Hand-over after my visit to an accelerator laboratory's beam diagnostics group.

They need a wire scanner on a tilting stand: it moves fine wires through the beam to measure its profile. We would build about ten a year, each to order for one laboratory. It is a premium product; lost beam time costs them more than the unit does.

**Measurement**
- One pass at the 45° setting gives level, upright and diagonal profiles over a 16 mm beam bore. Parked, every wire is clear of the bore.
- Scan speed is 10 mm/s.
- It carries probes up to 0.5 kg, which sag no more than 0.5 mm.
- Wires break. A restrung holder must go back on the probe within 0.1° of its true angle.

**Tilt**
- From 30° to 90° above the table in 15° steps, set by hand with the beam pipes off.
- A setting repeats within a quarter of a degree and holds three times the moment of the arm's own weight.

**Their line**
- The beam runs level, 137 mm above the table. The pipe is KF25 in front and KF16 behind, with at most 130 mm between flange faces.
- High vacuum, never baked.
- The table has M6 threads on 202 x 62 mm. The beam runs parallel to the short side, 50 mm from the pattern's middle.
- The enclosure leaves 800 mm above the table. It is interlocked, so nobody is near during a scan.
- Their cables end in a 19-pin shell-14 plug and a type N plug. Supply is 24 V.

**Handling and faults**
- One person lifts it in: 6 kg at most.
- If power fails, the probe stays where it is.
- Running into the end of travel at full motor force must do no damage.

We are a small machining and TIG welding shop. Ten a year pays for no dies or moulds, and one fitter assembles each unit with hand tools.

# The design

**What the beam and the vacuum ask**

1. *Stroke.* Two wires lie at 45° to the arm, in opposite directions, and one lies square across it. With the arm at 45° they become level, upright and diagonal. A slanted wire leaves the 16 mm bore when its middle is 8 x √2 = 11.3 mm from the beam. Measured from a datum with the carriage's underside 291 mm from the beam, all wires are clear from 41.3 mm out, and the last has crossed at 30.5 mm in. The stops stand at 56 out and 34 in, 90 mm in all. The wires share one signal lead, so only one may be in the bore at a time: the level and diagonal wires must stand more than 11.3 + 8 = 19.3 mm apart along the arm. Meeting at one post they would stand 16 apart and overlap for 3.3 mm of travel. A fifth post sets them 20.5 apart.

2. *Force.* Air pushes the carriage inwards. On a 27 mm mean bellows diameter that is 573 mm² x 0.1 N/mm² = 57 N. The bellows adds 0.4 N/mm x 56 mm = 22 N, and a carriage of about 1.3 kg with a heavy probe 18 N. I design for 100 N.

3. *Tilt moment.* Arm and carriage are estimated at 4.3 kg, centred 0.33 m from the beam: 42 N x 0.33 m x cos 30° = 12 N m. The joint must hold 36 N m.

**Tilting without leaving the beam**

4. *The chamber turns about the beam.* A hinge at table level would move the port by 2 x 137 x sin 7.5° = 36 mm for each step. Instead a hollow trunnion, welded to the chamber's back, turns in the post, and the beam runs through its 16 mm bore. Its free end is the KF16 flange. The joint needs no seal.

5. *Clamp and index are separate.* A clamp alone gives no repeatable angle. A 6 mm sprung plunger drops into five holes at 45 mm radius. The plays of pin, hole and journal add up to 0.18 mm, or 0.23° from end to end. One M6 screw closes the slit eye. At 4.5 kN, with levers of 40.5 and 19 mm about the eye's thin wall, it presses with 9.6 kN; 2 x 0.14 x 9.6 kN x 16 mm = 43 N m. The eye is anodised. An 8 mm pin in a slot stops the arm just past 30° and 90°.

**Moving the probe through the vacuum wall**

6. *Bellows, not a sliding seal.* A sliding seal carries air in with every stroke. An edge-welded bellows with 90 mm stroke carries none. Its foot is clamped between the two main flanges, so one O-ring seals that joint and rods, screw and bearings stay in air.

7. *O-rings and aluminium.* The line isn't baked, so five FKM rings serve, squeezed by a quarter. Stainless flanges with copper gaskets would add about 0.9 kg to this flange pair and break the 6 kg limit.

8. *Chamber.* Box section of 55 x 35 x 3 mm lets a 42 mm fork pass. Air pressure stresses the broad wall by 0.1 x 49² / (2 x 3²) = 13 MPa.

**Driving and guiding the carriage**

9. *Ball screw with brake.* A plain 8 x 2 screw would hold itself, but at 30 % efficiency 0.1 N m gives only 94 N. The ball screw, at 80 %, gives 2π x 0.1 x 0.8 / 0.002 = 250 N running and 380 N at 0.15 N m. The 42 mm stepping motor is rated at 0.3 N m and runs at half current; 10 mm/s is 300 rev/min. The ball screw runs back under load, so the motor has a 0.15 N m brake against the 0.03 N m that 100 N asks.

10. *Screw behind the bellows.* The probe occupies the axis, so the screw stands 39 mm behind it. The offset moment, 100 N x 39 mm, is shared by four ball bushes, 45 mm long: about 33 N at each end of a bush with 30 mm between the forces, against a 431 N rating. The four 8 mm rods also carry the head.

11. *Motor on top, joined by a belt.* Hung beside the rods, the motor would have to clear the 102 mm carriage. On top, the unit stands 137 + 585 = 722 mm high at 90°, which the enclosure allows. A coupling in line with the screw would need a motor seat bored true to it. With a 1:1 toothed belt the motor plate just slides in slots.

12. *Thrust at one end only.* A matched 706 angular contact pair at the head locates the screw. The 684 bearing at the foot floats.

13. *Stops round the screw.* The guide block meets a sleeve in the rod flange, and the ball nut meets the bearing housing's nose. Both act on the screw's line, so a hard run doesn't tip the carriage. Inwards, 380 + 100 N on 60 mm² of acetal is 8 MPa. Two collars on one rod catch the carriage when the screw is out.

14. *Carriage in two materials.* The manifold is aluminium because it holds vacuum. The 42 mm block below is acetal, at about half the weight. Aluminium sleeves take its bolts' preload, so the plastic doesn't creep under it.

**A fork that can be restrung**

15. Two 3 mm dowels, 28 mm apart with 0.03 mm play, bring the fork back within 0.06° of its true angle. Its sloping shoulders and the flange's chamfered 46 x 24 mm opening let it ride through when the drive is lifted out. The stem is an 18 x 3 mm tube. At 30° it bends 4.25 N x 356³ / (3 x 69,000 x 4,135) = 0.22 mm under 0.5 kg.

**Wires and switches**

16. The signal lead runs inside the stem to a socket, into which the side port's type N feedthrough plugs. A cam on a rod works inner limit, origin and outer limit switches. Motor, brake, encoder, switches and earth end in the 19-pin receptacle. The driver has its own box. Tilting strains no internal cable, since all of them ride on the arm.

**How the shop makes it**

- Welded chamber: sawn box section with turned and milled ends, in 6061. The trunnion is welded from inside through the front port, then the port ring in its bore. Seal faces and fits are finished afterwards.
- Plates, post and manifold: milled from stock. In each part, the rod or bush seats are bored in one set-up, because the carriage must run free on four rods.
- Flanges, housing, probe cap, collars and cam: turned, then drilled or tapped.
- Fork, nut plates and socket plate: laser cut from 5052 sheet. The thrust washer is bronze.
- Bought: motor, screw, bearings, bushes, finished rods, bellows, feedthrough, plunger, belt, pulleys, switches and the engraved label.

**Assembly and service**

1. Build pads, base with its label, foot and post.
2. Weld, finish and leak-test the chamber; hang it in the post with washer, circlip and plunger.
3. On the bench, stand the rods in their flange and pass the bellows up through it. Add block, manifold and probe, then feedthrough and fork.
4. Fit screw, head, bearings, belt and motor. Slide each switch up to the cam until it clicks, and 0.5 mm further.
5. Lower the drive into the chamber and tighten eight M5 bolts crosswise.

To change wires, lift the drive out and unscrew the fork. The feedthrough must come out before the probe does.

**Check against the brief**

| Target | Verdict |
|---|---|
| Three profiles over 16 mm | Met: the level wire leaves the bore at 11.3 + 2 = 13.3 mm in, and the diagonal one enters at 22.5 - 8 = 14.5 |
| Clear when parked | Met: parked at 44 mm out, 41.3 needed |
| 10 mm/s | To be tested; 250 N against 100 N |
| 0.5 kg, sag 0.5 mm | To be tested: stem 0.22 mm; rods and bush play add, and must be worked out before release |
| Fork back within 0.1° of true | Met: 0.06° either way |
| 30° to 90° in 15° steps, within 0.25° | Range and steps met; 0.23° from the plays leaves little margin, to be tested |
| Three times own moment | 43 N m against 36 by calculation; friction to be tested |
| Beam height, KF flanges, 130 mm | Met: axis at 137 mm, KF25 in front, KF16 behind, 115 mm between faces |
| High vacuum | To be leak-tested |
| Table threads, cables, 24 V | Met: holes for M6 on 202 x 62 mm, beam 50 mm from their middle; 18 of the 19 pins used; 24 V motor and brake. The type N cable needs slack to follow the carriage's 90 mm |
| 800 mm height | Met: 722 mm; lifting the drive out at 60° or steeper needs more than 800 mm, so set the arm to 45° or lower first |
| 6 kg | To be weighed: budget 4.6 kg, estimate by pieces 5.3 kg |
| Stays put without power | Met: 0.15 N m against 0.03 |
| End of travel | Low stress by calculation; to be tested |
| No dies or moulds, one fitter, hand tools | Our own pieces are machined, welded or laser cut, without die or mould; assembly to be tried on the first unit |
| Cost | Not costed |

Three weak spots remain, and the first is still open. At the lower tilts the arm's weight lies beyond the base, so the unit must be bolted down before the arm is left on it. Unbolted it tips over at 30°, where its weight stands 4.3 x (330 x cos 30° - 50) / 5.3 = 191 mm out on the low side and the base ends at 115; in front the base ends at 40, only 4 mm past the weight at 4.3 x 44 / 5.3 = 36 mm. A label screwed to the base and the instructions both say: lift it in with the arm at 90°, and keep a hand on it until all four table bolts are tight. That warns but doesn't hold the unit: the base needs outriggers to the front and the low side, which aren't in the model yet, and the laboratory must be asked what room its table leaves for them. Belt and carriage run open and rely on the interlocked enclosure. O-rings rule out baking later.

design.py (build123d, millimetres) builds the pieces and their assembly, and ends with product, the parts list, where each made piece names the folder of its shop programs. Its other words: bodies: what moves as one, the first standing still; joins: how the copies of a body hold; joints: a tree, each at 0 in the pose drawn; after: joints that move first; holds_by: the pair that keeps a setting, or hand, or load; stops: copies that meet at the end of a range; couples: gears, screws, belts and cables; followers: pushed along until they touch; springs: their two ends; cables: drawn only; order: each copy with the way it comes from, and how far; show: about six seconds of the product at work; stands: false if it is held, hung or bolted down; mounted: what a wall, door or bench holds; yearly: how many are made in a year; spec: the ratings, loads, sizes and flows of such a product; drives: what moves each axis; tools: tool points with their payload; unit: two parts of one bought reducer or screw. Part 1 of 3:

FILE: design.py
"""Wire scanner on a tilting stand.

A stepping motor, a toothed belt and a ball screw move a carriage on four rods. The carriage pushes a fork with
three sense wires through a bellows into a vacuum chamber, across the beam that passes the chamber's two open ports.
The chamber is of welded aluminium and sealed by O-rings: it serves a high-vacuum line that is not baked.
The arm's own axes are u (across it, upward), v (along the beam, to the rear) and w (along it, from the pivot).
"""

import math

from build123d import *


# Shop standards
BREAK = 0.5  # edge breaks and lead-ins
FIT = 0.04  # play of a pilot or journal, off the shaft
LOOSE = 0.2  # play of a welded spigot in a machined hole, off the spigot
PRESS = 0.04  # interference of a pressed sleeve, on the sleeve
PITCH = {2: 0.4, 3: 0.5, 4: 0.7, 5: 0.8, 6: 1, 10: 1.5}  # ISO metric coarse
CLEAR = {3: 3.4, 4: 4.5, 5: 5.5, 6: 6.6}  # ISO 273 clearance holes
COUNTERBORE = {3: 6.5, 4: 8, 5: 9.5, 6: 11}
RUN_OUT = 3  # pitches of drilled hole under a blind thread
SINK_HEAD = 2.24  # ISO 10642 head, in diameters
GROOVE = {2: (2.7, 1.5), 2.5: (3.3, 1.9)}  # O-ring cord: width and depth of its groove
TIGHT, SLIP, PLAY = -0.02, 0.03, 0.1  # reamed holes for ISO 2338 m6 dowels: pressed in, slipping over a pair, slipping over one beside a pilot
DOWEL_D, DOWEL_L = 4, 12
DOWEL_PRESS, DOWEL_SLIP, DOWEL_PLAY, DOWEL_DEPTH = DOWEL_D + TIGHT, DOWEL_D + SLIP, DOWEL_D + PLAY, DOWEL_L / 2 + 1
KF_RIM, KF_TAPER, KF_RECESS_DEPTH = 3, 15, 2.5  # ISO 2861 clamp flanges
GROMMET_HOLE, GROMMET_BORE, GROMMET_L, GROMMET_RIM, GROMMET_GRIP = 3, 2, 6, (4.4, 0.5), 0.3  # where a wire passes through metal

# Base
BASE_L, BASE_W, BASE_T, BASE_LIFT = 176, 80, 10, 1
BASE_TOP = BASE_LIFT + BASE_T
PAD_L, TONGUE_L, TONGUE_T = 27, 13, 7  # the tongue lies under the base plate
PAD_HOLE_X, ANCHOR_Y, ANCHOR_D, JACK_M = 13, 31, 7, 10
PAD_SCREW_YS = (-33, -11, 11, 33)
FOOT_L, FOOT_W, FOOT_T, FOOT_X = 80, 70, 6, 32.5
BASE_POCKET, BASE_POCKET_DEPTH, BASE_POCKET_XS, POCKET_R = (54, 60), 6, (-38, FOOT_X), 8  # lightening pockets underneath
FOOT_SCREWS = [(x, y) for x in (-33.5, 33.5) for y in (-28, 28)]
LABEL, LABEL_T, LABEL_R, LABEL_X = (50, 30), 1, 2, -38  # warns that the unit tips over until it is bolted down
LABEL_HOLES = [(-21, 0), (21, 0)]

# Post and tilt joint
TILT, TILT_LOW, TILT_HIGH, TILT_STEP = 45, 30, 90, 15  # above the floor
PIVOT_X, PIVOT_Z = 50, 137
POST_W, POST_T, POST_REAR = 65, 25, 5
POST_Y = POST_REAR - POST_T / 2
POST_X = FOOT_X - PIVOT_X  # the post's middle, from the pivot
POST_LEFT, POST_RIGHT = POST_X - POST_W / 2, POST_X + POST_W / 2
POST_H = PIVOT_Z - BASE_TOP - FOOT_T
POST_SCREW_XS, POST_DOWEL_XS, POST_THREAD = (-22, 0, 22), (-11, 11), 16
POST_POCKETS, POST_POCKET_DEPTH = (((45, 61), (-21.5, -66.5)), ((20, 74), (-34, -23))), 19  # size and place of the lightening pockets at the rear
EARTH_HOLE = (7, -91)
EYE_D, EYE_R, EYE_FILLET, EYE_CORNER = 32, 22, 8, 2
JOURNAL_D = EYE_D - 2 * FIT  # leaves room for the eye's anodising
JAW_L, SLIT = 30, 1.5
CLAMP_W, CLAMP_SINK, CLAMP_THREAD = -21.5, 6, 16  # one M6 at 4.5 kN holds 43 N m, and the arm's weight asks 12
HORN_ROOT, HORN_U, HORN_W, HORN_STEP = (6, 18), 15, 57, 27  # the post's horn behind the chamber, which carries plunger and stop pin
PLUNGER_M, PLUNGER_PITCH, PLUNGER_THREAD, PLUNGER_PIN, PLUNGER_TRAVEL = 12, 1.5, 20, 6, 6  # sprung index plunger
PLUNGER_AF, PLUNGER_HEX, KNOB_D, KNOB_H = 14, 7, 25, 24
INDEX_R, INDEX_RIM = 45, 7
STOP_PIN_R, STOP_PIN_D, STOP_PIN_L, STOP_PIN_SEAT = 30, 8, 16, 10  # ISO 2338, in a slot of the trunnion's sector
OVERRUN = math.degrees(LOOSE / STOP_PIN_R)  # from the last step to the slot's end
THRUST_T = 1
COLLAR_D, COLLAR_T = 44, 5.5  # the trunnion's collar, which runs out into the index sector
CLIP_T, CLIP_GROOVE_D, CLIP_GROOVE_W = 1.5, 30.3, 1.6  # DIN 471 for a shaft of 32
CLIP_Z = COLLAR_T + THRUST_T + POST_T + 0.3
JOURNAL_END, TRUNNION_L, TRUNNION_SPIGOT = 36, 52, 22
BEAM_D, KF_NECK, KF_D, KF_RECESS = 16, 20, 30, 17.2  # ISO 2861 KF16 flange
KF_ROOT = TRUNNION_L - KF_RIM - (KF_D - KF_NECK) / 2 * math.tan(math.radians(KF_TAPER))

# Chamber
TUBE_W, TUBE_H, TUBE_WALL, TUBE_R = 55, 35, 3, 1
TAIL, END_T = 112, 3
SPIGOT_L, SPIGOT_R, SPIGOT_PLAY = 1, 3, 0.6  # a lip that centres a piece in the tube and melts into the weld's root
TUBE_START = END_T - TAIL
SPIGOT = (TUBE_W - 2 * TUBE_WALL - SPIGOT_PLAY, TUBE_H - 2 * TUBE_WALL - SPIGOT_PLAY)
ARM_Y = POST_REAR - POST_T - THRUST_T - COLLAR_T - TUBE_H / 2
PORT_D, PORT_T, PORT_CIRCLE, PORT_SCREWS = 60, 11, 49, 8
PORT_SPIGOT, PORT_BORE, PORT_THREAD = 34, 30, 7.2  # the threads are blind, so that none passes the seal
PORT_RING = (33, 2)  # O-ring bore and cord
NOZZLE_T, NOZZLE_H, NOZZLE_PILOT = 4, 17, 2  # high enough for a KF clamp to pass the screws' heads
NOZZLE_BORE, NOZZLE_NECK, NOZZLE_D, NOZZLE_RECESS = 24, 28, 40, 26.2  # ISO 2861 KF25 flange
NOZZLE_ROOT = NOZZLE_H - KF_RIM - (NOZZLE_D - NOZZLE_NECK) / 2 * math.tan(math.radians(KF_TAPER))
FOIL_T, FOIL_FOLD = 0.2, 0.5  # the cap that keeps the nozzle clean until the beam pipe goes on; drawn smooth

# Flange pair
FLANGE_W, FLANGE_D, FLANGE_T, ROD_FLANGE_T, FLANGE_BREAK = 207, 100, 11, 21, 1
FLANGE_TOP = FLANGE_W + FLANGE_T + ROD_FLANGE_T
SEAM_WIDE, SEAM_DEPTH = 1.6, 0.8  # the line round the middle of the rod flange
WELD_NECK = 6  # of the tube's own outline, so that the butt weld joins flush sides
TUBE_END = FLANGE_W - WELD_NECK
BOLT_CIRCLE, BOLTS, BOLT_SINK = 86, 8, 5.5
OPENING, OPENING_R, OPENING_IN, OPENING_OUT = (46, 24), 8, 1.5, 1  # with the chamfers that lead the fork in and out
FOOT_RING = (52, 2.5)
FLANGE_DOWEL = [(BOLT_CIRCLE / 2, 0)]
FLANGE_BORE = 54

# Bellows
BELLOWS_D, BELLOWS_BORE = 32, 22
BELLOWS_FOLDS, BELLOWS_LEAF = 28, 1.2  # folds, and a leaf's width measured across the axis
BELLOWS_FOOT_D, BELLOWS_FOOT_T, BELLOWS_FOOT_SUNK, BELLOWS_FOOT_L = 62, 5, 2, 20
BELLOWS_HEAD_D, BELLOWS_HEAD_T = 45, 8

# Rods and carriage
ROD_D, ROD_U, ROD_V = 8, 24, 29
RODS = [(u, v) for u in (-ROD_U, ROD_U) for v in (-ROD_V, ROD_V)]
ROD_SEAT, ROD_TOP_SEAT, ROD_THREAD, ROD_SCREW_SINK = 6, 3, 12, 9.5
ROD_G6, ROD_AF, ROD_FLAT_Z, ROD_FLAT_L = 0.01, 7, 26, 8  # ground under size; the spanner flats lie short of the bushes' run
STUD_M, STUD_L, STUD_THREAD = 5, 14, 11
STUD_HOLE, STUD_BREAK = 5.3, 0.3  # close, to leave the rod a broad shoulder
STOP_D, STOP_L = 16, 17.5  # the collars, which catch the carriage when the screw is out
BUFFER_D, BUFFER_BORE, BUFFER_H, BUFFER_SEAT = 14, 10, STOP_L + 0.5, 3  # the end stops lie round the screw, so that they don't tip the carriage
BLOCK_W, BLOCK_T, FLATS, BLOCK_REAR, BLOCK_CORNER = 291, 42, 76, 52, 8
BUSH_D, BUSH_L, BUSH_RISE = 15, 45, 22  # LM8LUU ball bush, half of it in the manifold
BUSH_FLOOR = BLOCK_T + BUSH_RISE - BUSH_L
ROD_PASS, SCREW_PASS = 10, 11
MANIFOLD_W, MANIFOLD_T = BLOCK_W + BLOCK_T, 26
MANIFOLD_TOP = MANIFOLD_W + MANIFOLD_T
BLOCK_BOLTS = [(u, v) for u in (-30, 30) for v in (-14, 14)]
SLEEVE_D, SLEEVE_HEAD_D, SLEEVE_HEAD_T, SLEEVE_THREAD = 8, 11, 2, 16  # the bolts draw these sleeves against the manifold, and the acetal bears no preload
CARRIAGE_POCKET, CARRIAGE_POCKET_R, CARRIAGE_POCKET_AT, CARRIAGE_FLOOR = (26, 18), 6, (0, -35.5), 4  # lightens block and manifold where they meet
HEAD_RING = (25, 2)
CAP_D, CAP_T, CAP_BOSS_D, CAP_BOSS_H, CAP_CIRCLE, CAP_SCREWS = 48, 8, 24, 5, 37, 6
CAP_PILOT, CAP_NECK, CAP_BORE, CAP_ROOF = 3, 30, 9, 7  # the hollow neck that the stem is welded to
CAP_DOWEL = [(-CAP_CIRCLE / 2, 0)]  # clocks cap and bellows head on the manifold
SIDE_D, SIDE_T, SIDE_NECK_D, SIDE_NECK_L, SIDE_CIRCLE, SIDE_SCREWS = 40, 9, 22, 5, 31, 6
SIDE_BORE, SIDE_RING = 8, (19, 2)
SIDE_PIPE, SIDE_RECESS, SIDE_RECESS_DEPTH = 12, 16, 2  # the manifold's pipe ends on the recess's floor, and is welded there
SIDE_BEVEL = 1  # takes the weld, whose bead is cut flush under the feedthrough's pilot
SIDE_W = MANIFOLD_W + MANIFOLD_T / 2
SIDE_FACE = FLATS / 2 + SIDE_NECK_L + SIDE_T
COAX_D, COAX_L, COAX_PIN_D, COAX_PIN_END = 16, 16, 2, 4  # type N socket
DUST_CAP_D, DUST_CAP_RIBS = 19, 18
CONTACT_D, CONTACT_L, CONTACT_RIM, CONTACT_FUNNEL = 6, 7, (7, 1), 5  # the socket in the cap's neck that the pin plugs into

# Probe, all inside the chamber
STEM_D, STEM_WALL, STEM_W, STEM_LIP = 18, 3, 52, 2
TIP_L, TIP_NOSE, STEM_FLAT, STEM_FLAT_L, STEM_SCREW_ZS = 50, 1.5, 2, 38, (12, 24)
STEM_L, STEM_LIP_D = MANIFOLD_TOP - CAP_NECK - STEM_W - TIP_L, STEM_D - 2 * STEM_WALL - 2 * LOOSE
VENT_Z = 10  # the hole that lets the air out of the stem, and the signal lead in
FORK_PIN_D, FORK_PIN_L, FORK_PIN_ZS = 3, 10, (5, 33)  # ISO 2338: the fork goes back on within 0.06 degree
FORK_T, FORK_WIDE, FORK_GAP, FORK_TIP, FORK_BAR, FORK_R = 3, 42, 26, -54.5, 42, 1.5
FORK_TANG, FORK_SHOULDER, FORK_SLOPE, FORK_POINT = 16, 46, 25, (3, 8)  # sloping shoulders and tines ride through the flange's opening
WIRE_U, WIRE_W, WIRE_POST_D = 16, -14, 4  # each wire crosses the whole beam bore between origin and inner limit
SQUARE_U, SQUARE_W = 17.5, 22.5  # the square wire has two posts of its own, far enough on that no two wires are in the bore at once
WIRE_POSTS = [(-WIRE_U, WIRE_W - 2 * WIRE_U), (WIRE_U, WIRE_W), (-WIRE_U, WIRE_W + 2 * WIRE_U), (-SQUARE_U, SQUARE_W), (SQUARE_U, SQUARE_W)]

# Head
HEAD_W, HEAD_T = 433, 8
HEAD_TOP = HEAD_W + HEAD_T
HEAD_LEFT, HEAD_RIGHT, HEAD_FRONT, HEAD_REAR, HEAD_CUT = -68, 40, -54, 92, 10
HAND_HOLE, HAND_HOLE_V = (84, 24), 71
ROD_L = HEAD_W + ROD_TOP_SEAT - (FLANGE_TOP - ROD_SEAT)
TRAVEL_IN, TRAVEL_OUT = BLOCK_W - FLANGE_TOP - BUFFER_H, HEAD_W - BUFFER_H - MANIFOLD_TOP

# Ball screw 8 x 2 and its bearings
SCREW_V, SCREW_D, LEAD = 39, 8, 2
NUT_D, NUT_L, NUT_FLANGE, NUT_FLATS, NUT_FLANGE_T, NUT_CIRCLE, NUT_THREAD = 14, 16, 27, 18, 4, 21, 8
THRUST_BORE, THRUST_D, THRUST_B = 6, 17, 6  # 706 angular contact bearing
STEADY_BORE, STEADY_D, STEADY_B, STEADY_RELIEF = 4, 9, 4, (7.5, 1)  # 684 ball bearing
STEADY_SEAT = STEADY_B + 1  # its outer ring floats, so that only the thrust pair locates the screw
STEADY_SHOULDER = (5, 1)
HOUSING_D, HOUSING_H, HOUSING_FLOOR, HOUSING_LIP, HOUSING_PILOT, HOUSING_PILOT_L, HOUSING_CIRCLE = 30, 15, 2, 13, 16, 4, 24
HOUSING_PLAY, HOUSING_CONE = 0.4, 1.5  # the housing finds its place with the carriage near the outer stop, and is then tightened
COVER_T, COVER_GAP = 4, 0.8  # the cover bears on the outer rings, not on the housing, however narrow the pair; its screws take 0.6 N m
COVER_SPIGOT = HOUSING_H + COVER_GAP - HOUSING_FLOOR - 2 * THRUST_B
SPACER_D, SPACER_L, LOCK_THREAD, LOCK_PITCH = 9, 8, 8.5, 0.75
SHOULDER_W, STEADY_W = HEAD_TOP + HOUSING_FLOOR, FLANGE_TOP - BUFFER_SEAT
HOUSING_NOSE = HEAD_TOP - (MANIFOLD_TOP + NUT_FLANGE_T + TRAVEL_OUT)  # reaches down to where the ball nut stops
LOCK_Z = 2 * THRUST_B + SPACER_L
SCREW_L = SHOULDER_W - STEADY_W - STEADY_SHOULDER[1]

# Motor and belt
MOTOR_U, MOTOR_FACE, MOTOR_S, MOTOR_L, MOTOR_CORNER, MOTOR_SEAMS = -35, 497, 42, 88, 4.5, (7, 18, 43)
OUTLET_ZS, OUTLET_L = (30, 58), 3
MOTOR_HOLES, MOTOR_PILOT, MOTOR_THREAD, SHAFT_D, SHAFT_L, SHAFT_FLAT = 31, 22, 4.5, 5, 24, 2  # NEMA 17 face
BELT_PITCH, BELT_TEETH, BELT_WIDE, PULLEY_TEETH = 2, 85, 6, 30  # GT2
CENTRES = (BELT_TEETH - PULLEY_TEETH) * BELT_PITCH / 2
BELT_ANGLE = math.degrees(math.acos(-MOTOR_U / CENTRES))
MOTOR_V = SCREW_V - CENTRES * math.sin(math.radians(BELT_ANGLE))
PITCH_R, PITCH_LINE, TOOTH_DEPTH = PULLEY_TEETH * BELT_PITCH / (2 * math.pi), 0.25, 0.75
PULLEY_L, PULLEY_HUB_D, PULLEY_HUB_L, PULLEY_RIM_D, PULLEY_RIM_T = 16, 16, 7, 22, 1
PULLEY_W = MOTOR_FACE - SHAFT_L
MOUNT, MOUNT_T, MOUNT_R, MOUNT_SINK, TENSION = (58, 62), 7, 2, 3, 2
MOUNT_SLOTS = [(u, v) for u in (-24, 24) for v in (-26, 26)]
PILLARS = [(MOTOR_U + u, MOTOR_V + v) for u, v in MOUNT_SLOTS]
PILLAR_D, PILLAR_SEAT, PILLAR_THREAD = 8, 1, 11
PILLAR_L = MOTOR_FACE - MOUNT_T - HEAD_TOP + PILLAR_SEAT

# Switches and receptacle
PLATE_U, PLATE_WIDE, PLATE_H, PLATE_T = 1, 27, 87, 8
PLATE_FOOT_XS, EDGE_THREAD = (4.5, 13.5, 22.5), 8
CAM_U, CAM_V, CAM_W, CAM_ROD_D, CAM_ROD_L, CAM_ROD_END, TOMMY_D, TOMMY_Z = 12.5, -15, 508, 6, 150, 7, 2, 6
CAM_ROD_RELIEF = (3, 1.3)
CAM_D, CAM_NOSE_D, CAM_FLAT, CAM_RAMP = 12, 7.5, 6, 5
CAM_L = CAM_FLAT + 2 * CAM_RAMP
SWITCH_L, SWITCH_H, SWITCH_T, SWITCH_BELOW, SWITCH_HOLES, SWITCH_HINGE = 19.8, 10.2, 6.4, 2.9, 9.5, (-8.6, 7.6)  # subminiature microswitch
SWITCH_PRESSED, SWITCH_ROLLER, SWITCH_LAP, SWITCH_TABS, SWITCH_TAB_L, SWITCH_TAB_W = 14.2, 7, 2, (-8, 0.8, 8), 6.4, 3.2
SWITCH_V = CAM_V - CAM_D / 2 - SWITCH_PRESSED
SWITCH_SLIDE, SWITCH_SLOT = 1.2, 2.6  # each switch is slid up to the cam until it clicks, and 0.5 further: this covers trip heights of 14.5 +/- 1
NUT_PLATE, NUT_PLATE_T, NUT_PLATE_R = (16, 5), 3, 1
ORIGIN_W = 548  # this switch is turned round and trips at 42 out; the wires are out of the beam before that
SWITCH_WS = (CAM_W - TRAVEL_IN - SWITCH_LAP + SWITCH_ROLLER, ORIGIN_W, CAM_W + TRAVEL_OUT + SWITCH_LAP + SWITCH_ROLLER)  # inner limit, origin, outer limit
SWITCH_SENSES = (1, -1, 1)
BAR_U, BAR_W, BAR_L, BAR_WIDE, BAR_STEP, BAR_T, BAR_FILLET = CAM_U + SWITCH_T / 2, 451, 131, 22, 6, 6, 4
BAR_V = HEAD_FRONT + PLATE_T
BAR_SCREW_WS = (455, 462, 521)
LOOM_D, LOOM_BAND, LOOM_WIDE, LOOM_HOLE, LOOM_REACH, LOOM_END = 4, 1.2, 10, 4.4, 10, 15  # P-clip
LOOM_U, HARNESS_AT = 0, (-46, 8)  # where the clips hold switch wires and motor harness
LOOM_V, LOOM_W = BAR_V + LOOM_BAND + LOOM_D / 2, BAR_SCREW_WS[-1]
JACK_U, JACK_W, JACK_S, JACK_HOLES, JACK_SHELL, JACK_BODY, JACK_BACK = -18, 459, 29, 23, 22.2, 20.9, 10  # MIL-DTL-26482 shell 14
PANEL_WIDE, PANEL_H, PANEL_T, PANEL_HOLE, PANEL_SCREW_XS = 35, 43, 4, 22, (-13, 13)
EARTH_AT, EARTH_T, EARTH_BARREL, EARTH_L = (-54, -43), 0.75, 3.3, 15  # ring terminal
PLUG_AT, PLUG_SIZE, PLUG_LEAN = (-84, MOTOR_V, 526), (8, 14, 12), 30

LOW = (Align.CENTER, Align.CENTER, Align.MIN)
HIGH = (Align.CENTER, Align.CENTER, Align.MAX)


# Patterns


def polar(r, angle):
    return r * math.cos(math.radians(angle)), r * math.sin(math.radians(angle))


def circle_of(d, count, start=0):
    return [polar(d / 2, start + 360 * k / count) for k in range(count)]


def square_of(side):
    return [(x, y) for x in (-side / 2, side / 2) for y in (-side / 2, side / 2)]


def shifted(points, dx, dy):
    return [(x + dx, y + dy) for x, y in points]


def slant(u, w):
    """A point of the post, given along the arm as it is set."""
    return tuple(a + b for a, b in zip(polar(u, 90 - TILT), polar(w, 180 - TILT)))


PAD_SCREWS = [(side * (BASE_L - TONGUE_L) / 2, y) for side in (-1, 1) for y in PAD_SCREW_YS]
PAD_TAPS = [(-TONGUE_L / 2, y) for y in PAD_SCREW_YS]
ANCHORS = [(PAD_HOLE_X, -ANCHOR_Y), (PAD_HOLE_X, ANCHOR_Y)]
POST_SCREWS = [(x, POST_Y) for x in POST_SCREW_XS]
POST_DOWELS = [(x, POST_Y) for x in POST_DOWEL_XS]
INDEX_ANGLES = [TILT - 90 - tilt for tilt in range(TILT_LOW, TILT_HIGH + 1, TILT_STEP)]
INDEX_HOLES = [polar(INDEX_R, angle) for angle in INDEX_ANGLES]
PORT_HOLES = circle_of(PORT_CIRCLE, PORT_SCREWS, 180 / PORT_SCREWS)
BOLT_HOLES = circle_of(BOLT_CIRCLE, BOLTS, 180 / BOLTS)
CAP_HOLES = circle_of(CAP_CIRCLE, CAP_SCREWS, 180 / CAP_SCREWS)
SIDE_HOLES = circle_of(SIDE_CIRCLE, SIDE_SCREWS)
NUT_HOLES = [polar(NUT_CIRCLE / 2, a) for a in (30, 150, 210, 330)]
HOUSING_HOLES = circle_of(HOUSING_CIRCLE, 4, 45)
SCREW_AT, CAM_AT = [(0, SCREW_V)], [(CAM_U, CAM_V)]
PLATE_FEET = [(PLATE_U + x, HEAD_FRONT + PLATE_T / 2) for x in PLATE_FOOT_XS]
PLATE_HOLES = [(BAR_U + BAR_T / 2 - PLATE_U, w - HEAD_TOP) for w in BAR_SCREW_WS]
PLATE_TAP = [(LOOM_U + LOOM_REACH - PLATE_U, LOOM_W - HEAD_TOP)]
HARNESS_TAP = shifted([HARNESS_AT], LOOM_REACH, 0)
SWITCH_SCREWS = [(-SWITCH_HOLES / 2, 0), (SWITCH_HOLES / 2, 0)]
BAR_SLOTS = [(SWITCH_V - BAR_V, w + x - BAR_W) for w in SWITCH_WS for x, _ in SWITCH_SCREWS]
BAR_WIRES = [(LOOM_V + 0.8 - BAR_V, SWITCH_WS[0] - x - BAR_W) for x in SWITCH_TABS[::2]]
PANEL_TAPS = shifted(square_of(JACK_HOLES), 0, JACK_W - HEAD_W)
PANEL_FEET = [(x, HEAD_T / 2) for x in PANEL_SCREW_XS]
FORK_HOLES, FORK_PINS = ([(0, STEM_W + z) for z in zs] for zs in (STEM_SCREW_ZS, FORK_PIN_ZS))


# Features: each adds to, or cuts from, the part that is being built


def over(points, z):
    return [Location((x, y, z)) for x, y in points]


def under(points, z=0):
    return [Location((x, y, z), (180, 0, 0)) for x, y in points]


def facing(points, way):
    return [Plane(origin=p, z_dir=way).location for p in points]


def boss(d, z0, z1):
    with Locations((0, 0, z0)):
        Cylinder(d / 2, z1 - z0, align=LOW)


def bore(d, z0, z1):
    with Locations((0, 0, z0)):
        Cylinder(d / 2, z1 - z0, align=LOW, mode=Mode.SUBTRACT)


def holes(places, d, depth):
    with Locations(*places):
        Cylinder(d / 2, depth, align=HIGH, mode=Mode.SUBTRACT)


def sinks(places, d, mouth):
    with Locations(*places):
        Cone(d / 2, mouth / 2, (mouth - d) / 2, align=HIGH, mode=Mode.SUBTRACT)


def seats(places, d, depth):
    """Holes that fit something, each with its lead-in."""
    holes(places, d, depth)
    sinks(places, d, d + 2 * BREAK)


def blind_threads(places, m, depth, pitch=None):
    pitch = pitch or PITCH[m]
    holes(places, m, depth)
    holes(places, m - pitch, depth + RUN_OUT * pitch)


def ring_groove(place, ring):
    wide, deep = GROOVE[ring[1]]
    with Locations(place):
        Cylinder(ring[0] / 2 + wide, deep, align=HIGH, mode=Mode.SUBTRACT)
        Cylinder(ring[0] / 2, deep, align=HIGH)


def kf_flange(start, top, neck, root, d):
    """The neck and the tapered flange of an ISO 2861 port."""
    with BuildSketch(Plane.XZ) as section:
        Polygon((0, start), (neck / 2, start), (neck / 2, root), (d / 2, top - KF_RIM), (d / 2, top), (0, top), align=None)
    revolve(section.sketch, Axis.Z)


def rims(part, *corners):
    """The circular edges about the part's axis at these (diameter, height)."""
    rounds = part.edges().filter_by(GeomType.CIRCLE)
    return [e for e in rounds for d, z in corners if abs(2 * e.radius - d) < 1e-3 and (e.arc_center - Vector(0, 0, z)).length < 1e-3]


def borders(part):
    """The outer edges of a plate's two broad faces."""
    flats = part.faces().filter_by(Plane.XY).sort_by(Axis.Z)
    return flats[0].outer_wire().edges() + flats[-1].outer_wire().edges()


# Stand


def make_end_pad():
    with BuildPart() as pad:
        with Locations(((PAD_L - TONGUE_L) / 2, 0)):
            Box(PAD_L + TONGUE_L, BASE_W, BASE_TOP, align=LOW)
        chamfer(borders(pad), BREAK)
        with Locations((-TONGUE_L / 2, 0, TONGUE_T)):
            Box(TONGUE_L, BASE_W, BASE_TOP, align=LOW, mode=Mode.SUBTRACT)
        holes(over(ANCHORS, BASE_TOP), ANCHOR_D, BASE_TOP)  # for M6 floor bolts
        holes(over([(PAD_HOLE_X, 0)], BASE_TOP), JACK_M, BASE_TOP)  # for a levelling screw
        holes(over(PAD_TAPS, TONGUE_T), 4, TONGUE_T)
    return pad.part


def make_base_plate():
    with BuildPart() as base:
        Box(BASE_L, BASE_W, BASE_T, align=LOW)
        chamfer(borders(base), BREAK)
        with GridLocations(BASE_L - TONGUE_L, 0, 2, 1):
            Box(TONGUE_L, BASE_W, TONGUE_T - BASE_LIFT, align=LOW, mode=Mode.SUBTRACT)
        with BuildSketch():
            with Locations(*[(x, 0) for x in BASE_POCKET_XS]):
                RectangleRounded(*BASE_POCKET, POCKET_R)
        extrude(amount=BASE_POCKET_DEPTH, mode=Mode.SUBTRACT)
        holes(over(PAD_SCREWS, BASE_T), CLEAR[4], BASE_T)
        holes(over(shifted(FOOT_SCREWS, FOOT_X, 0), BASE_T), 5, BASE_T)
        holes(over(shifted(LABEL_HOLES, LABEL_X, 0), BASE_T), 3, BASE_T)
    return base.part


def make_post_foot():
    with BuildPart() as foot:
        Box(FOOT_L, FOOT_W, FOOT_T, align=LOW)
        chamfer(borders(foot), BREAK)
        holes(over(FOOT_SCREWS, FOOT_T), CLEAR[5], FOOT_T)
        holes(under(POST_SCREWS), CLEAR[6], FOOT_T)
        sinks(under(POST_SCREWS), CLEAR[6], SINK_HEAD * 6)
        seats(over(POST_DOWELS, FOOT_T), DOWEL_SLIP, FOOT_T)
    return foot.part


def post_outline():
    """The jaw points to the chamber's tail and the horn to its flange. The eye's thin wall runs on round to the horn's root, so that the jaw can close."""
    nook, brow = (POST_RIGHT, POST_RIGHT - JAW_L * math.sqrt(2)), (POST_LEFT, POST_LEFT + HORN_W * math.sqrt(2))
    jaw, root, horn = slant(EYE_R, -JAW_L), slant(*HORN_ROOT), slant(HORN_U, HORN_W)
    with BuildSketch() as outline:
        Polygon((POST_LEFT, -POST_H), (POST_RIGHT, -POST_H), nook, jaw, slant(EYE_R, 0), root, horn, brow, align=None)
        Circle(EYE_R)
        fillet([outline.vertices().sort_by_distance((*p, 0))[0] for p in (nook, root, horn, brow)], EYE_FILLET)
        fillet(outline.vertices().sort_by_distance((*jaw, 0))[0], EYE_CORNER)
    return outline.sketch


def make_post():
    across = (*slant(1, 0), 0)
    with BuildPart() as post:
        extrude(post_outline(), POST_T)
        chamfer(borders(post), BREAK)
        seats(over([(0, 0)], POST_T) + under([(0, 0)]), EYE_D, POST_T)
        with BuildSketch():
            for size, place in POST_POCKETS:
                with Locations(place):
                    RectangleRounded(*size, POCKET_R)
        extrude(amount=POST_POCKET_DEPTH, mode=Mode.SUBTRACT)
        with Locations(Location((*slant(0, HORN_STEP), 0), (0, 0, 90 - TILT))):  # thinned to the length of the plunger's thread
            Box(POST_H, HORN_W, POST_T - PLUNGER_THREAD, align=(Align.CENTER, Align.MIN, Align.MIN), mode=Mode.SUBTRACT)
        holes(over([slant(0, INDEX_R)], POST_T), PLUNGER_M, POST_T)
        seats(over([slant(0, STOP_PIN_R)], POST_T), STOP_PIN_D + TIGHT, STOP_PIN_SEAT + 1)
        blind_threads(over([EARTH_HOLE], POST_T), 5, EDGE_THREAD)
        blind_threads(facing([(POST_X + x, -POST_H, POST_T / 2) for x in POST_SCREW_XS], (0, -1, 0)), 6, POST_THREAD)
        seats(facing([(POST_X + x, -POST_H, POST_T / 2) for x in POST_DOWEL_XS], (0, -1, 0)), DOWEL_PRESS, DOWEL_L - FOOT_T + 1)
        top = facing([(*slant(EYE_R, CLAMP_W), POST_T / 2)], across)
        holes(top, COUNTERBORE[6], CLAMP_SINK)
        holes(top, CLEAR[6], EYE_R)
        blind_threads(facing([(*slant(0, CLAMP_W), POST_T / 2)], across), 6, CLAMP_THREAD)
        with Locations(Location((*slant(0, -JAW_L / 2), 0), (0, 0, 90 - TILT))):
            Box(SLIT, JAW_L, POST_T, align=LOW, mode=Mode.SUBTRACT)
    return post.part


def make_thrust_washer():
    with BuildPart() as washer:
        boss(COLLAR_D, 0, THRUST_T)
        bore(EYE_D + 2 * LOOSE, 0, THRUST_T)
    return washer.part


# Chamber


def make_chamber_tube():
    front = facing([(0, -TUBE_H / 2, 0)], (0, -1, 0))
    with BuildPart() as tube:
        with BuildSketch(Plane.XY.offset(TUBE_START)):
            RectangleRounded(TUBE_W, TUBE_H, TUBE_R)
            Rectangle(TUBE_W - 2 * TUBE_WALL, TUBE_H - 2 * TUBE_WALL, mode=Mode.SUBTRACT)
        extrude(amount=TUBE_END - TUBE_START)
        holes(front, PORT_BORE, TUBE_WALL)
        seats(front, PORT_SPIGOT, SPIGOT_L)  # the step puts the port ring's seam into the bore, where the torch reaches it
        seats(facing([(0, TUBE_H / 2, 0)], (0, 1, 0)), TRUNNION_SPIGOT, TUBE_WALL)
    return tube.part


def make_end_cap():
    with BuildPart() as cap:
        with BuildSketch():
            RectangleRounded(TUBE_W, TUBE_H, TUBE_R)
        extrude(amount=END_T)
        with BuildSketch(Plane.XY.offset(END_T)):
            RectangleRounded(*SPIGOT, SPIGOT_R)
        extrude(amount=SPIGOT_L)
        chamfer(borders(cap), BREAK)
    return cap.part


def make_chamber_flange():
    floor, mouth = FLANGE_T - BELLOWS_FOOT_SUNK, -WELD_NECK - SPIGOT_L
    with BuildPart() as flange:
        boss(FLANGE_D, 0, FLANGE_T)
        chamfer(flange.edges().filter_by(GeomType.CIRCLE), FLANGE_BREAK)
        with BuildSketch():
            RectangleRounded(TUBE_W, TUBE_H, TUBE_R)
        extrude(amount=-WELD_NECK)
        with BuildSketch(Plane.XY.offset(-WELD_NECK)):
            RectangleRounded(*SPIGOT, SPIGOT_R)
        extrude(amount=-SPIGOT_L)
        seats(over([(0, 0)], FLANGE_T), BELLOWS_FOOT_D, BELLOWS_FOOT_SUNK)
        ring_groove((0, 0, floor), FOOT_RING)
        with BuildSketch(Plane.XY.offset(mouth)):
            RectangleRounded(*OPENING, OPENING_R)
        extrude(amount=FLANGE_T - mouth, mode=Mode.SUBTRACT)
        for z, size in ((floor, OPENING_IN), (mouth, OPENING_OUT)):
            land = flange.faces().filter_by(Plane.XY).filter_by_position(Axis.Z, z - 0.1, z + 0.1).sort_by_distance((0, 0, z))[0]
            chamfer(land.inner_wires()[0].edges(), size)
        holes(under(BOLT_HOLES), CLEAR[5], FLANGE_T)
        holes(under(BOLT_HOLES), COUNTERBORE[5], BOLT_SINK)
        seats(over(FLANGE_DOWEL, FLANGE_T), DOWEL_PRESS, DOWEL_DEPTH)
    return flange.part


def make_port_ring():
    with BuildPart() as ring:
        boss(PORT_D, 0, PORT_T)
        boss(PORT_SPIGOT - LOOSE, -SPIGOT_L, 0)
        ring_groove((0, 0, PORT_T), PORT_RING)
        bore(PORT_BORE, -SPIGOT_L, PORT_T)
        chamfer(rims(ring, (PORT_D, 0), (PORT_D, PORT_T), (PORT_BORE, PORT_T)), BREAK)
        blind_threads(over(PORT_HOLES, PORT_T), 4, PORT_THREAD)
    return ring.part


def make_beam_nozzle():
    with BuildPart() as nozzle:
        boss(PORT_D, 0, NOZZLE_T)
        boss(PORT_BORE - FIT, -NOZZLE_PILOT, 0)
        kf_flange(NOZZLE_T, NOZZLE_H, NOZZLE_NECK, NOZZLE_ROOT, NOZZLE_D)
        bore(NOZZLE_BORE, -NOZZLE_PILOT, NOZZLE_H)
        bore(NOZZLE_RECESS, NOZZLE_H - KF_RECESS_DEPTH, NOZZLE_H)
        chamfer(rims(nozzle, (PORT_D, 0), (PORT_D, NOZZLE_T), (PORT_BORE - FIT, -NOZZLE_PILOT)), BREAK)
        holes(over(PORT_HOLES, NOZZLE_T), CLEAR[4], NOZZLE_T)
    return nozzle.part


def sector_outline():
    """The collar, drawn out along its tangents to the rim round the index holes."""
    first, last = INDEX_ANGLES[0], INDEX_ANGLES[-1]
    lean = math.degrees(math.acos((COLLAR_D / 2 - INDEX_RIM) / INDEX_R))
    roots = [polar(COLLAR_D / 2, angle) for angle in (first + lean, last - lean)]
    flanks = [*shifted(INDEX_HOLES[:1], *polar(INDEX_RIM, first + lean)), *shifted(INDEX_HOLES[-1:], *polar(INDEX_RIM, last - lean))]
    ends = [polar(INDEX_R + INDEX_RIM, angle) for angle in (first, last)]
    with BuildSketch() as outline:
        with BuildLine():
            Line(roots[0], flanks[0])
            RadiusArc(flanks[0], ends[0], INDEX_RIM)
            RadiusArc(*ends, INDEX_R + INDEX_RIM)
            RadiusArc(ends[1], flanks[1], INDEX_RIM)
            Line(flanks[1], roots[1])
            RadiusArc(roots[1], roots[0], COLLAR_D / 2)
        make_face()
    return outline.sketch


def stop_slot():
    with BuildLine() as run:
        CenterArc((0, 0), STOP_PIN_R, INDEX_ANGLES[-1], TILT_HIGH - TILT_LOW)
    with BuildSketch() as slot:
        SlotArc(run.edges()[0], STOP_PIN_D + 2 * LOOSE)
    return slot.sketch


def make_trunnion():
    sector, slot = sector_outline(), stop_slot()
    with BuildPart() as trunnion:
        extrude(sector, COLLAR_T, dir=(0, 0, 1))
        extrude(slot, COLLAR_T, dir=(0, 0, 1), mode=Mode.SUBTRACT)
        seats(over(INDEX_HOLES, COLLAR_T), PLUNGER_PIN, COLLAR_T)
        boss(TRUNNION_SPIGOT - LOOSE, -TUBE_WALL, 0)
        boss(JOURNAL_D, COLLAR_T, JOURNAL_END)
        bore(EYE_D, CLIP_Z, CLIP_Z + CLIP_GROOVE_W)
        boss(CLIP_GROOVE_D, CLIP_Z, CLIP_Z + CLIP_GROOVE_W)
        kf_flange(JOURNAL_END, TRUNNION_L, KF_NECK, KF_ROOT, KF_D)
        bore(BEAM_D, -TUBE_WALL, TRUNNION_L)
        bore(KF_RECESS, TRUNNION_L - KF_RECESS_DEPTH, TRUNNION_L)
        chamfer(rims(trunnion, (TRUNNION_SPIGOT - LOOSE, -TUBE_WALL), (JOURNAL_D, JOURNAL_END)), BREAK)
    return trunnion.part


# Rod frame


def make_rod_flange():
    seam = (ROD_FLANGE_T - SEAM_WIDE) / 2, (ROD_FLANGE_T + SEAM_WIDE) / 2
    with BuildPart() as flange:
        boss(FLANGE_D, 0, ROD_FLANGE_T)
        chamfer(flange.edges().filter_by(GeomType.CIRCLE), FLANGE_BREAK)
        bore(FLANGE_D, *seam)
        boss(FLANGE_D - 2 * SEAM_DEPTH, *seam)
        seats(over([(0, 0)], ROD_FLANGE_T), FLANGE_BORE, ROD_FLANGE_T)
        seats(under([(0, 0)]), BELLOWS_FOOT_D, BELLOWS_FOOT_T - BELLOWS_FOOT_SUNK)
        holes(under(BOLT_HOLES), CLEAR[5], ROD_FLANGE_T)
        seats(under(FLANGE_DOWEL), DOWEL_PLAY, DOWEL_DEPTH)
        seats(over(RODS, ROD_FLANGE_T), ROD_D, ROD_SEAT)
        holes(under(RODS), CLEAR[4], ROD_FLANGE_T)
        holes(under(RODS), COUNTERBORE[4], ROD_SCREW_SINK)
        seats(over(SCREW_AT, ROD_FLANGE_T), BUFFER_D, BUFFER_SEAT)
        seats(over(SCREW_AT, ROD_FLANGE_T - BUFFER_SEAT), STEADY_D, STEADY_SEAT)
        holes(over(SCREW_AT, ROD_FLANGE_T - BUFFER_SEAT - STEADY_SEAT), *STEADY_RELIEF)
    return flange.part


def make_stop_sleeve():
    with BuildPart() as sleeve:
        boss(BUFFER_D + PRESS, -BUFFER_SEAT, BUFFER_H)
        chamfer(rims(sleeve, (BUFFER_D + PRESS, -BUFFER_SEAT)), BREAK)
        bore(BUFFER_BORE, -BUFFER_SEAT, BUFFER_H)
    return sleeve.part


def make_stop_collar():
    with BuildPart() as collar:
        boss(STOP_D, 0, STOP_L)
        bore(ROD_D + FIT / 2, 0, STOP_L)
        chamfer(collar.edges().filter_by(GeomType.CIRCLE), BREAK)
        holes(facing([(STOP_D / 2, 0, STOP_L / 2)], (1, 0, 0)), 4, STOP_D / 2)
    return collar.part


def head_outline():
    with BuildSketch() as outline:
        Polygon((HEAD_LEFT, HEAD_FRONT), (HEAD_RIGHT, HEAD_FRONT), (HEAD_RIGHT, HEAD_REAR), (HEAD_LEFT, HEAD_REAR), align=None)
        chamfer(outline.vertices().sort_by_distance((HEAD_RIGHT, HEAD_FRONT, 0))[0], HEAD_CUT)
    return outline.sketch


def make_head_plate():
    with BuildPart() as plate:
        extrude(head_outline(), HEAD_T)
        with BuildSketch():
            with Locations(((HEAD_LEFT + HEAD_RIGHT) / 2, HAND_HOLE_V)):
                SlotOverall(*HAND_HOLE)
        extrude(amount=HEAD_T, mode=Mode.SUBTRACT)
        chamfer(plate.faces().filter_by(Plane.XY).edges(), BREAK)
        seats(under(RODS), ROD_D, ROD_TOP_SEAT)
        holes(under(RODS), STUD_HOLE, HEAD_T)
        seats(over(SCREW_AT, HEAD_T), HOUSING_PILOT, HEAD_T)
        holes(over(shifted(HOUSING_HOLES, 0, SCREW_V) + [EARTH_AT], HEAD_T), 3, HEAD_T)
        holes(over(HARNESS_TAP, HEAD_T), 4, HEAD_T)
        holes(over(CAM_AT, HEAD_T), CLEAR[CAM_ROD_D], HEAD_T)  # the cam rod runs free in it, and leans on it under a knock
        seats(over(PILLARS, HEAD_T), PILLAR_D + LOOSE / 2, PILLAR_SEAT)
        holes(under(PILLARS), CLEAR[4], HEAD_T)
        sinks(under(PILLARS), CLEAR[4], SINK_HEAD * 4)
        holes(under(PLATE_FEET), CLEAR[4], HEAD_T)
        blind_threads(facing([(JACK_U + x, HEAD_FRONT, z) for x, z in PANEL_FEET], (0, -1, 0)), 3, EDGE_THREAD)
    return plate.part


# Carriage and probe


def manifold_outline():
    with BuildSketch() as outline:
        Circle(FLANGE_D / 2)
        Rectangle(FLATS, FLANGE_D, mode=Mode.INTERSECT)
        fillet(outline.vertices().filter_by(lambda p: abs(p.X) > FLATS / 4), BLOCK_CORNER)
    return outline.sketch


def block_outline():
    with BuildSketch() as outline:
        Circle(FLANGE_D / 2)
        Rectangle(FLATS, FLANGE_D, mode=Mode.INTERSECT)
        Rectangle(FLATS, BLOCK_REAR, align=(Align.CENTER, Align.MIN))
        fillet(outline.vertices().filter_by(lambda p: abs(p.X) > FLATS / 4 and abs(p.Y) > 1), BLOCK_CORNER)
    return outline.sketch


def carriage_pocket():
    with BuildSketch() as pocket:
        with Locations(CARRIAGE_POCKET_AT):
            RectangleRounded(*CARRIAGE_POCKET, CARRIAGE_POCKET_R)
    return pocket.sketch


def make_guide_block():
    with BuildPart() as block:
        extrude(block_outline(), BLOCK_T)
        chamfer(borders(block), BREAK)
        extrude(Pos(0, 0, CARRIAGE_FLOOR) * carriage_pocket(), BLOCK_T, mode=Mode.SUBTRACT)
        seats(over([(0, 0)], BLOCK_T) + under([(0, 0)]), BELLOWS_HEAD_D + LOOSE, BLOCK_T)
        seats(over(RODS, BLOCK_T), BUSH_D, BLOCK_T - BUSH_FLOOR)
        holes(under(RODS), ROD_PASS, BLOCK_T)
        holes(under(SCREW_AT), SCREW_PASS, BLOCK_T)
        seats(under(BLOCK_BOLTS), SLEEVE_D, BLOCK_T)
    return block.part


def make_block_sleeve():
    with BuildPart() as sleeve:
        boss(SLEEVE_HEAD_D, -SLEEVE_HEAD_T, 0)
        boss(SLEEVE_D + PRESS, 0, BLOCK_T)
        chamfer(rims(sleeve, (SLEEVE_HEAD_D, -SLEEVE_HEAD_T), (SLEEVE_D + PRESS, BLOCK_T)), STUD_BREAK)
        blind_threads(over([(0, 0)], BLOCK_T), 5, SLEEVE_THREAD)
    return sleeve.part


def make_manifold():
    flank, pipe = Plane.YZ.offset(FLATS / 2).shift_origin((FLATS / 2, 0, MANIFOLD_T / 2)), SIDE_NECK_L + SIDE_T - SIDE_RECESS_DEPTH
    with BuildPart() as manifold:
        extrude(manifold_outline(), MANIFOLD_T)
        chamfer(borders(manifold), BREAK)
        extrude(carriage_pocket(), MANIFOLD_T - CARRIAGE_FLOOR, mode=Mode.SUBTRACT)
        with Locations(flank):
            boss(SIDE_NECK_D, 0, SIDE_NECK_L)
            boss(SIDE_PIPE - LOOSE, 0, pipe)
            bore(SIDE_BORE, -FLATS / 2, pipe)
        ring_groove((0, 0, MANIFOLD_T), HEAD_RING)
        seats(over([(0, 0)], MANIFOLD_T), BELLOWS_BORE, MANIFOLD_T)
        holes(under(CAP_HOLES), CLEAR[4], MANIFOLD_T)
        seats(under(CAP_DOWEL) + over(CAP_DOWEL, MANIFOLD_T), DOWEL_PRESS, MANIFOLD_T)
        holes(under(BLOCK_BOLTS), CLEAR[5], MANIFOLD_T)
        holes(under(RODS), ROD_PASS, MANIFOLD_T)
        seats(under(RODS), BUSH_D, BUSH_RISE)
        seats(over(SCREW_AT, MANIFOLD_T), NUT_D, MANIFOLD_T)
        blind_threads(over(shifted(NUT_HOLES, 0, SCREW_V), MANIFOLD_T), 3, NUT_THREAD)
    return manifold.part


def make_port_stub():
    with BuildPart() as stub:
        boss(SIDE_D, 0, SIDE_T)
        chamfer(stub.edges().filter_by(GeomType.CIRCLE), BREAK)
        ring_groove((0, 0, SIDE_T), SIDE_RING)
        seats(under([(0, 0)]), SIDE_PIPE, SIDE_T)
        seats(over([(0, 0)], SIDE_T), SIDE_RECESS, SIDE_RECESS_DEPTH)
        sinks(over([(0, 0)], SIDE_T - SIDE_RECESS_DEPTH), SIDE_PIPE, SIDE_PIPE + 2 * SIDE_BEVEL)
        holes(over(SIDE_HOLES, SIDE_T), 4, SIDE_T)
    return stub.part


def make_probe_cap():
    with BuildPart() as cap:
        boss(CAP_D, 0, CAP_T)
        boss(CAP_BOSS_D, CAP_T, CAP_T + CAP_BOSS_H)
        boss(BELLOWS_BORE - FIT, -CAP_PILOT, 0)
        boss(STEM_D, -CAP_NECK, -CAP_PILOT)
        boss(STEM_LIP_D, -CAP_NECK - STEM_LIP, -CAP_NECK)
        chamfer(rims(cap, (CAP_D, 0), (CAP_D, CAP_T), (CAP_BOSS_D, CAP_T + CAP_BOSS_H), (BELLOWS_BORE - FIT, -CAP_PILOT), (STEM_LIP_D, -CAP_NECK - STEM_LIP)), BREAK)
        bore(CAP_BORE, -CAP_NECK - STEM_LIP, -CAP_ROOF)
        holes(over(CAP_HOLES, CAP_T), CLEAR[4], CAP_T)
        seats(under(CAP_DOWEL), DOWEL_PLAY, CAP_T)
        holes(over(CAM_AT, CAP_T), 4, CAP_T)
        holes(facing([(STEM_D / 2, 0, SIDE_W - MANIFOLD_TOP)], (1, 0, 0)), CONTACT_D, STEM_D / 2)
    return cap.part


def make_stem():
    with BuildPart() as stem:
        boss(STEM_D, 0, STEM_L)
        bore(STEM_D - 2 * STEM_WALL, 0, STEM_L)
        holes(facing([(STEM_D / 2, 0, VENT_Z)], (1, 0, 0)), GROMMET_HOLE, STEM_D / 2)
    return stem.part


def make_stem_tip():
    """All its holes go right through, so that none traps air."""
    with BuildPart() as tip:
        boss(STEM_D, 0, TIP_L)
        boss(STEM_LIP_D, TIP_L, TIP_L + STEM_LIP)
        chamfer(rims(tip, (STEM_D, 0)), TIP_NOSE)
        chamfer(rims(tip, (STEM_LIP_D, TIP_L + STEM_LIP)), BREAK)
        with Locations((0, STEM_FLAT + STEM_D / 2)):
            Box(STEM_D, STEM_D, STEM_FLAT_L, align=LOW, mode=Mode.SUBTRACT)
        holes(facing([(0, STEM_FLAT, z) for z in STEM_SCREW_ZS], (0, 1, 0)), 3, STEM_D)
        seats(facing([(0, STEM_FLAT, z) for z in FORK_PIN_ZS], (0, 1, 0)), FORK_PIN_D + TIGHT, STEM_D)
    return tip.part


def fork_outline():
    side, waist = FORK_WIDE / 2, FORK_SHOULDER + (FORK_WIDE - FORK_TANG) / 2 / math.tan(math.radians(FORK_SLOPE))
    half = [
        (FORK_GAP / 2, FORK_BAR), (FORK_GAP / 2, FORK_TIP), (side - FORK_POINT[0], FORK_TIP), (side, FORK_TIP + FORK_POINT[1]),
        (side, FORK_SHOULDER), (FORK_TANG / 2, waist), (FORK_TANG / 2, STEM_W + STEM_FLAT_L - BREAK),
    ]
    with BuildSketch() as outline:
        Polygon(*half, *((-x, y) for x, y in reversed(half)), align=None)
        fillet(outline.vertices(), FORK_R)
    return outline.sketch


def make_fork():
    with BuildPart() as fork:
        extrude(fork_outline(), FORK_T)
        holes(under(FORK_HOLES), CLEAR[3], FORK_T)
        holes(under(FORK_PINS), FORK_PIN_D + SLIP, FORK_T)
        holes(under(WIRE_POSTS), 2, FORK_T)
    return fork.part


def make_cam_rod():
    with BuildPart() as rod:
        boss(CAM_ROD_D, 0, CAM_ROD_L)
        boss(CAM_ROD_RELIEF[0], -CAM_ROD_RELIEF[1], 0)
        boss(4, -CAM_ROD_END, -CAM_ROD_RELIEF[1])
        chamfer(rims(rod, (4, -CAM_ROD_END), (CAM_ROD_D, CAM_ROD_L)), BREAK)
        holes(facing([(0, CAM_ROD_D / 2, TOMMY_Z)], (0, 1, 0)), TOMMY_D, CAM_ROD_D)  # for a tommy bar
    return rod.part


def make_cam():
    with BuildPart() as cam:
        with BuildSketch(Plane.XZ):
            Polygon((0, 0), (CAM_NOSE_D / 2, 0), (CAM_D / 2, CAM_RAMP), (CAM_D / 2, CAM_RAMP + CAM_FLAT), (CAM_NOSE_D / 2, CAM_L), (0, CAM_L), align=None)
        revolve(axis=Axis.Z)
        bore(CAM_ROD_D + FIT / 2, 0, CAM_L)
        holes(facing([(CAM_D / 2, 0, CAM_L / 2)], (1, 0, 0)), 3, CAM_D / 2)
    return cam.part


# Drive head


def make_bearing_housing():
    with BuildPart() as housing:
        boss(HOUSING_D, 0, HOUSING_H)
        boss(HOUSING_PILOT - HOUSING_PLAY, -HOUSING_PILOT_L, 0)
        boss(BUFFER_D, -HOUSING_NOSE, -HOUSING_PILOT_L)
        with Locations((0, 0, -HOUSING_PILOT_L)):
            Cone(BUFFER_D / 2, (HOUSING_PILOT - HOUSING_PLAY) / 2, HOUSING_CONE, align=HIGH)  # leads the pilot in
        chamfer(rims(housing, (HOUSING_D, 0), (HOUSING_D, HOUSING_H), (BUFFER_D, -HOUSING_NOSE)), BREAK)
        bore(BUFFER_BORE, -HOUSING_NOSE, 0)
        bore(HOUSING_LIP, 0, HOUSING_H)
        seats(over([(0, 0)], HOUSING_H), THRUST_D, HOUSING_H - HOUSING_FLOOR)
        holes(under(HOUSING_HOLES), CLEAR[3], HOUSING_H)
    return housing.part

def make_bearing_cover():
    with BuildPart() as cover:
        boss(HOUSING_D, 0, COVER_T)
        boss(THRUST_D - 2 * FIT, -COVER_SPIGOT, 0)
        bore(HOUSING_LIP, -COVER_SPIGOT, COVER_T)
        chamfer(rims(cover, (HOUSING_D, 0), (HOUSING_D, COVER_T), (HOUSING_LIP, COVER_T)), BREAK)
        holes(under(HOUSING_HOLES), CLEAR[3], COVER_T)
    return cover.part


def make_spacer():
    with BuildPart() as spacer:
        boss(SPACER_D, 0, SPACER_L)
        bore(THRUST_BORE + LOOSE / 2, 0, SPACER_L)
    return spacer.part


def make_pillar():
    with BuildPart() as pillar:
        boss(PILLAR_D, 0, PILLAR_L)
        chamfer(pillar.edges().filter_by(GeomType.CIRCLE), BREAK)
        blind_threads(under([(0, 0)]) + over([(0, 0)], PILLAR_L), 4, PILLAR_THREAD)
    return pillar.part


def tension_slot():
    with BuildSketch() as slot:
        SlotCenterToCenter(TENSION, CLEAR[4], rotation=BELT_ANGLE)
    return slot.sketch


def make_motor_plate():
    slot = tension_slot()
    with BuildPart() as plate:
        with BuildSketch():
            RectangleRounded(*MOUNT, MOUNT_R)
        extrude(amount=MOUNT_T)
        chamfer(borders(plate), BREAK)
        seats(over([(0, 0)], MOUNT_T), MOTOR_PILOT, MOUNT_T)
        holes(under(square_of(MOTOR_HOLES)), CLEAR[3], MOUNT_T)
        holes(under(square_of(MOTOR_HOLES)), COUNTERBORE[3], MOUNT_SINK)
        with BuildSketch():
            with Locations(*MOUNT_SLOTS):
                add(slot)
        extrude(amount=MOUNT_T, mode=Mode.SUBTRACT)
    return plate.part


def make_side_plate():
    with BuildPart() as plate:
        Box(PLATE_WIDE, PLATE_H, PLATE_T, align=Align.MIN)
        chamfer(borders(plate), BREAK)
        holes(under(PLATE_HOLES), CLEAR[3], PLATE_T)
        holes(under(PLATE_TAP), 4, PLATE_T)
        blind_threads(facing([(x, 0, PLATE_T / 2) for x in PLATE_FOOT_XS], (0, -1, 0)), 4, EDGE_THREAD)
    return plate.part


def bar_outline():
    step = HEAD_TOP + PLATE_H - BAR_W
    with BuildSketch() as outline:
        Polygon((0, 0), (BAR_WIDE, 0), (BAR_WIDE, BAR_L), (BAR_STEP, BAR_L), (BAR_STEP, step), (0, step), align=None)
        fillet(outline.vertices().sort_by_distance((BAR_STEP, step, 0))[0], BAR_FILLET)
    return outline.sketch


def switch_slot():
    with BuildSketch() as slot:
        SlotCenterToCenter(2 * SWITCH_SLIDE, SWITCH_SLOT)
    return slot.sketch


def make_switch_bar():
    slot = switch_slot()
    with BuildPart() as bar:
        extrude(bar_outline(), BAR_T)
        chamfer(borders(bar), BREAK)
        with BuildSketch():
            with Locations(*BAR_SLOTS):
                add(slot)
        extrude(amount=BAR_T, mode=Mode.SUBTRACT)
        holes(under(BAR_WIRES), GROMMET_HOLE, BAR_T)
        blind_threads(facing([(0, w - BAR_W, BAR_T / 2) for w in BAR_SCREW_WS], (-1, 0, 0)), 3, EDGE_THREAD)
    return bar.part


def make_nut_plate():
    with BuildPart() as plate:
        with BuildSketch():
            RectangleRounded(*NUT_PLATE, NUT_PLATE_R)
        extrude(amount=NUT_PLATE_T)
        holes(under(SWITCH_SCREWS), 2, NUT_PLATE_T)
    return plate.part


def panel_outline():
    with BuildSketch() as outline:
        RectangleRounded(PANEL_WIDE, PANEL_H, MOUNT_R, align=(Align.CENTER, Align.MIN))
    return outline.sketch


def make_socket_plate():
    with BuildPart() as panel:
        extrude(panel_outline(), PANEL_T)
        holes(under([(0, JACK_W - HEAD_W)]), PANEL_HOLE, PANEL_T)
        holes(under(PANEL_TAPS), 3, PANEL_T)
        holes(under(PANEL_FEET), CLEAR[3], PANEL_T)
    return panel.part


# Bought units


def make_motor():
    with BuildSketch() as section:
        Rectangle(MOTOR_S, MOTOR_S)
        chamfer(section.vertices(), MOTOR_CORNER)
    with BuildSketch() as seam:
        add(section.sketch)
        add(offset(section.sketch, -BREAK, mode=Mode.PRIVATE), mode=Mode.SUBTRACT)
    with BuildPart() as motor:
        extrude(section.sketch, MOTOR_L)
        chamfer(motor.edges().group_by(Axis.Z)[-1], 1)
        for z in MOTOR_SEAMS:  # between flange, brake, stator and encoder cover
            extrude(Pos(0, 0, z) * seam.sketch, 2 * BREAK, dir=(0, 0, 1), mode=Mode.SUBTRACT)
        boss(MOTOR_PILOT - FIT, -2, 0)
        bore(SHAFT_D + FIT, -2, SHAFT_L)
        holes(under(square_of(MOTOR_HOLES)), 3, MOTOR_THREAD)
        with Locations(*facing([(-MOTOR_S / 2, 0, z) for z in OUTLET_ZS], (-1, 0, 0))):  # the leads' bushings
            Cone(5, 3.5, OUTLET_L, align=LOW)
    return motor.part


def shaft_flat(z0, z1):
    with Locations((SHAFT_FLAT + SHAFT_D / 2, 0, z0)):
        Box(SHAFT_D, SHAFT_D, z1 - z0, align=LOW, mode=Mode.SUBTRACT)


def make_motor_shaft():
    with BuildPart() as shaft:
        boss(SHAFT_D - 0.01, -SHAFT_L, SHAFT_L)
        chamfer(rims(shaft, (SHAFT_D - 0.01, -SHAFT_L)), BREAK / 2)
        shaft_flat(-SHAFT_L, PULLEY_L - SHAFT_L)
    return shaft.part


def make_pulley():
    with BuildPart() as pulley:
        boss(PULLEY_HUB_D, 0, PULLEY_HUB_L)
        boss(PULLEY_RIM_D, PULLEY_HUB_L, PULLEY_HUB_L + PULLEY_RIM_T)
        boss(PULLEY_RIM_D, PULLEY_L - PULLEY_RIM_T, PULLEY_L)
        with BuildSketch(Plane.XY.offset(PULLEY_HUB_L)):
            Circle(PITCH_R - PITCH_LINE)
            with PolarLocations(PITCH_R - PITCH_LINE, PULLEY_TEETH):
                Rectangle(2 * TOOTH_DEPTH, 0.6 * BELT_PITCH, mode=Mode.SUBTRACT)  # grooves
        extrude(amount=PULLEY_L - PULLEY_HUB_L)
        bore(SHAFT_D, 0, PULLEY_L)
        for way in ((1, 0), (0, 1)):  # for the set screws
            holes(facing([(way[0] * PULLEY_HUB_D / 2, way[1] * PULLEY_HUB_D / 2, PULLEY_HUB_L / 2)], (*way, 0)), 3, PULLEY_HUB_D / 2)
    return pulley.part


def belt_point(s, r):
    """The point that lies s along the belt, clockwise from the top of the motor's pulley, at r from the pulleys' axes."""
    half = BELT_TEETH * BELT_PITCH / 2
    if s > half:
        x, y = belt_point(s - half, r)
        return CENTRES - x, -y
    x, y = polar(r, 90 - math.degrees(max(s - CENTRES, 0) / PITCH_R))
    return min(s, CENTRES) + x, y
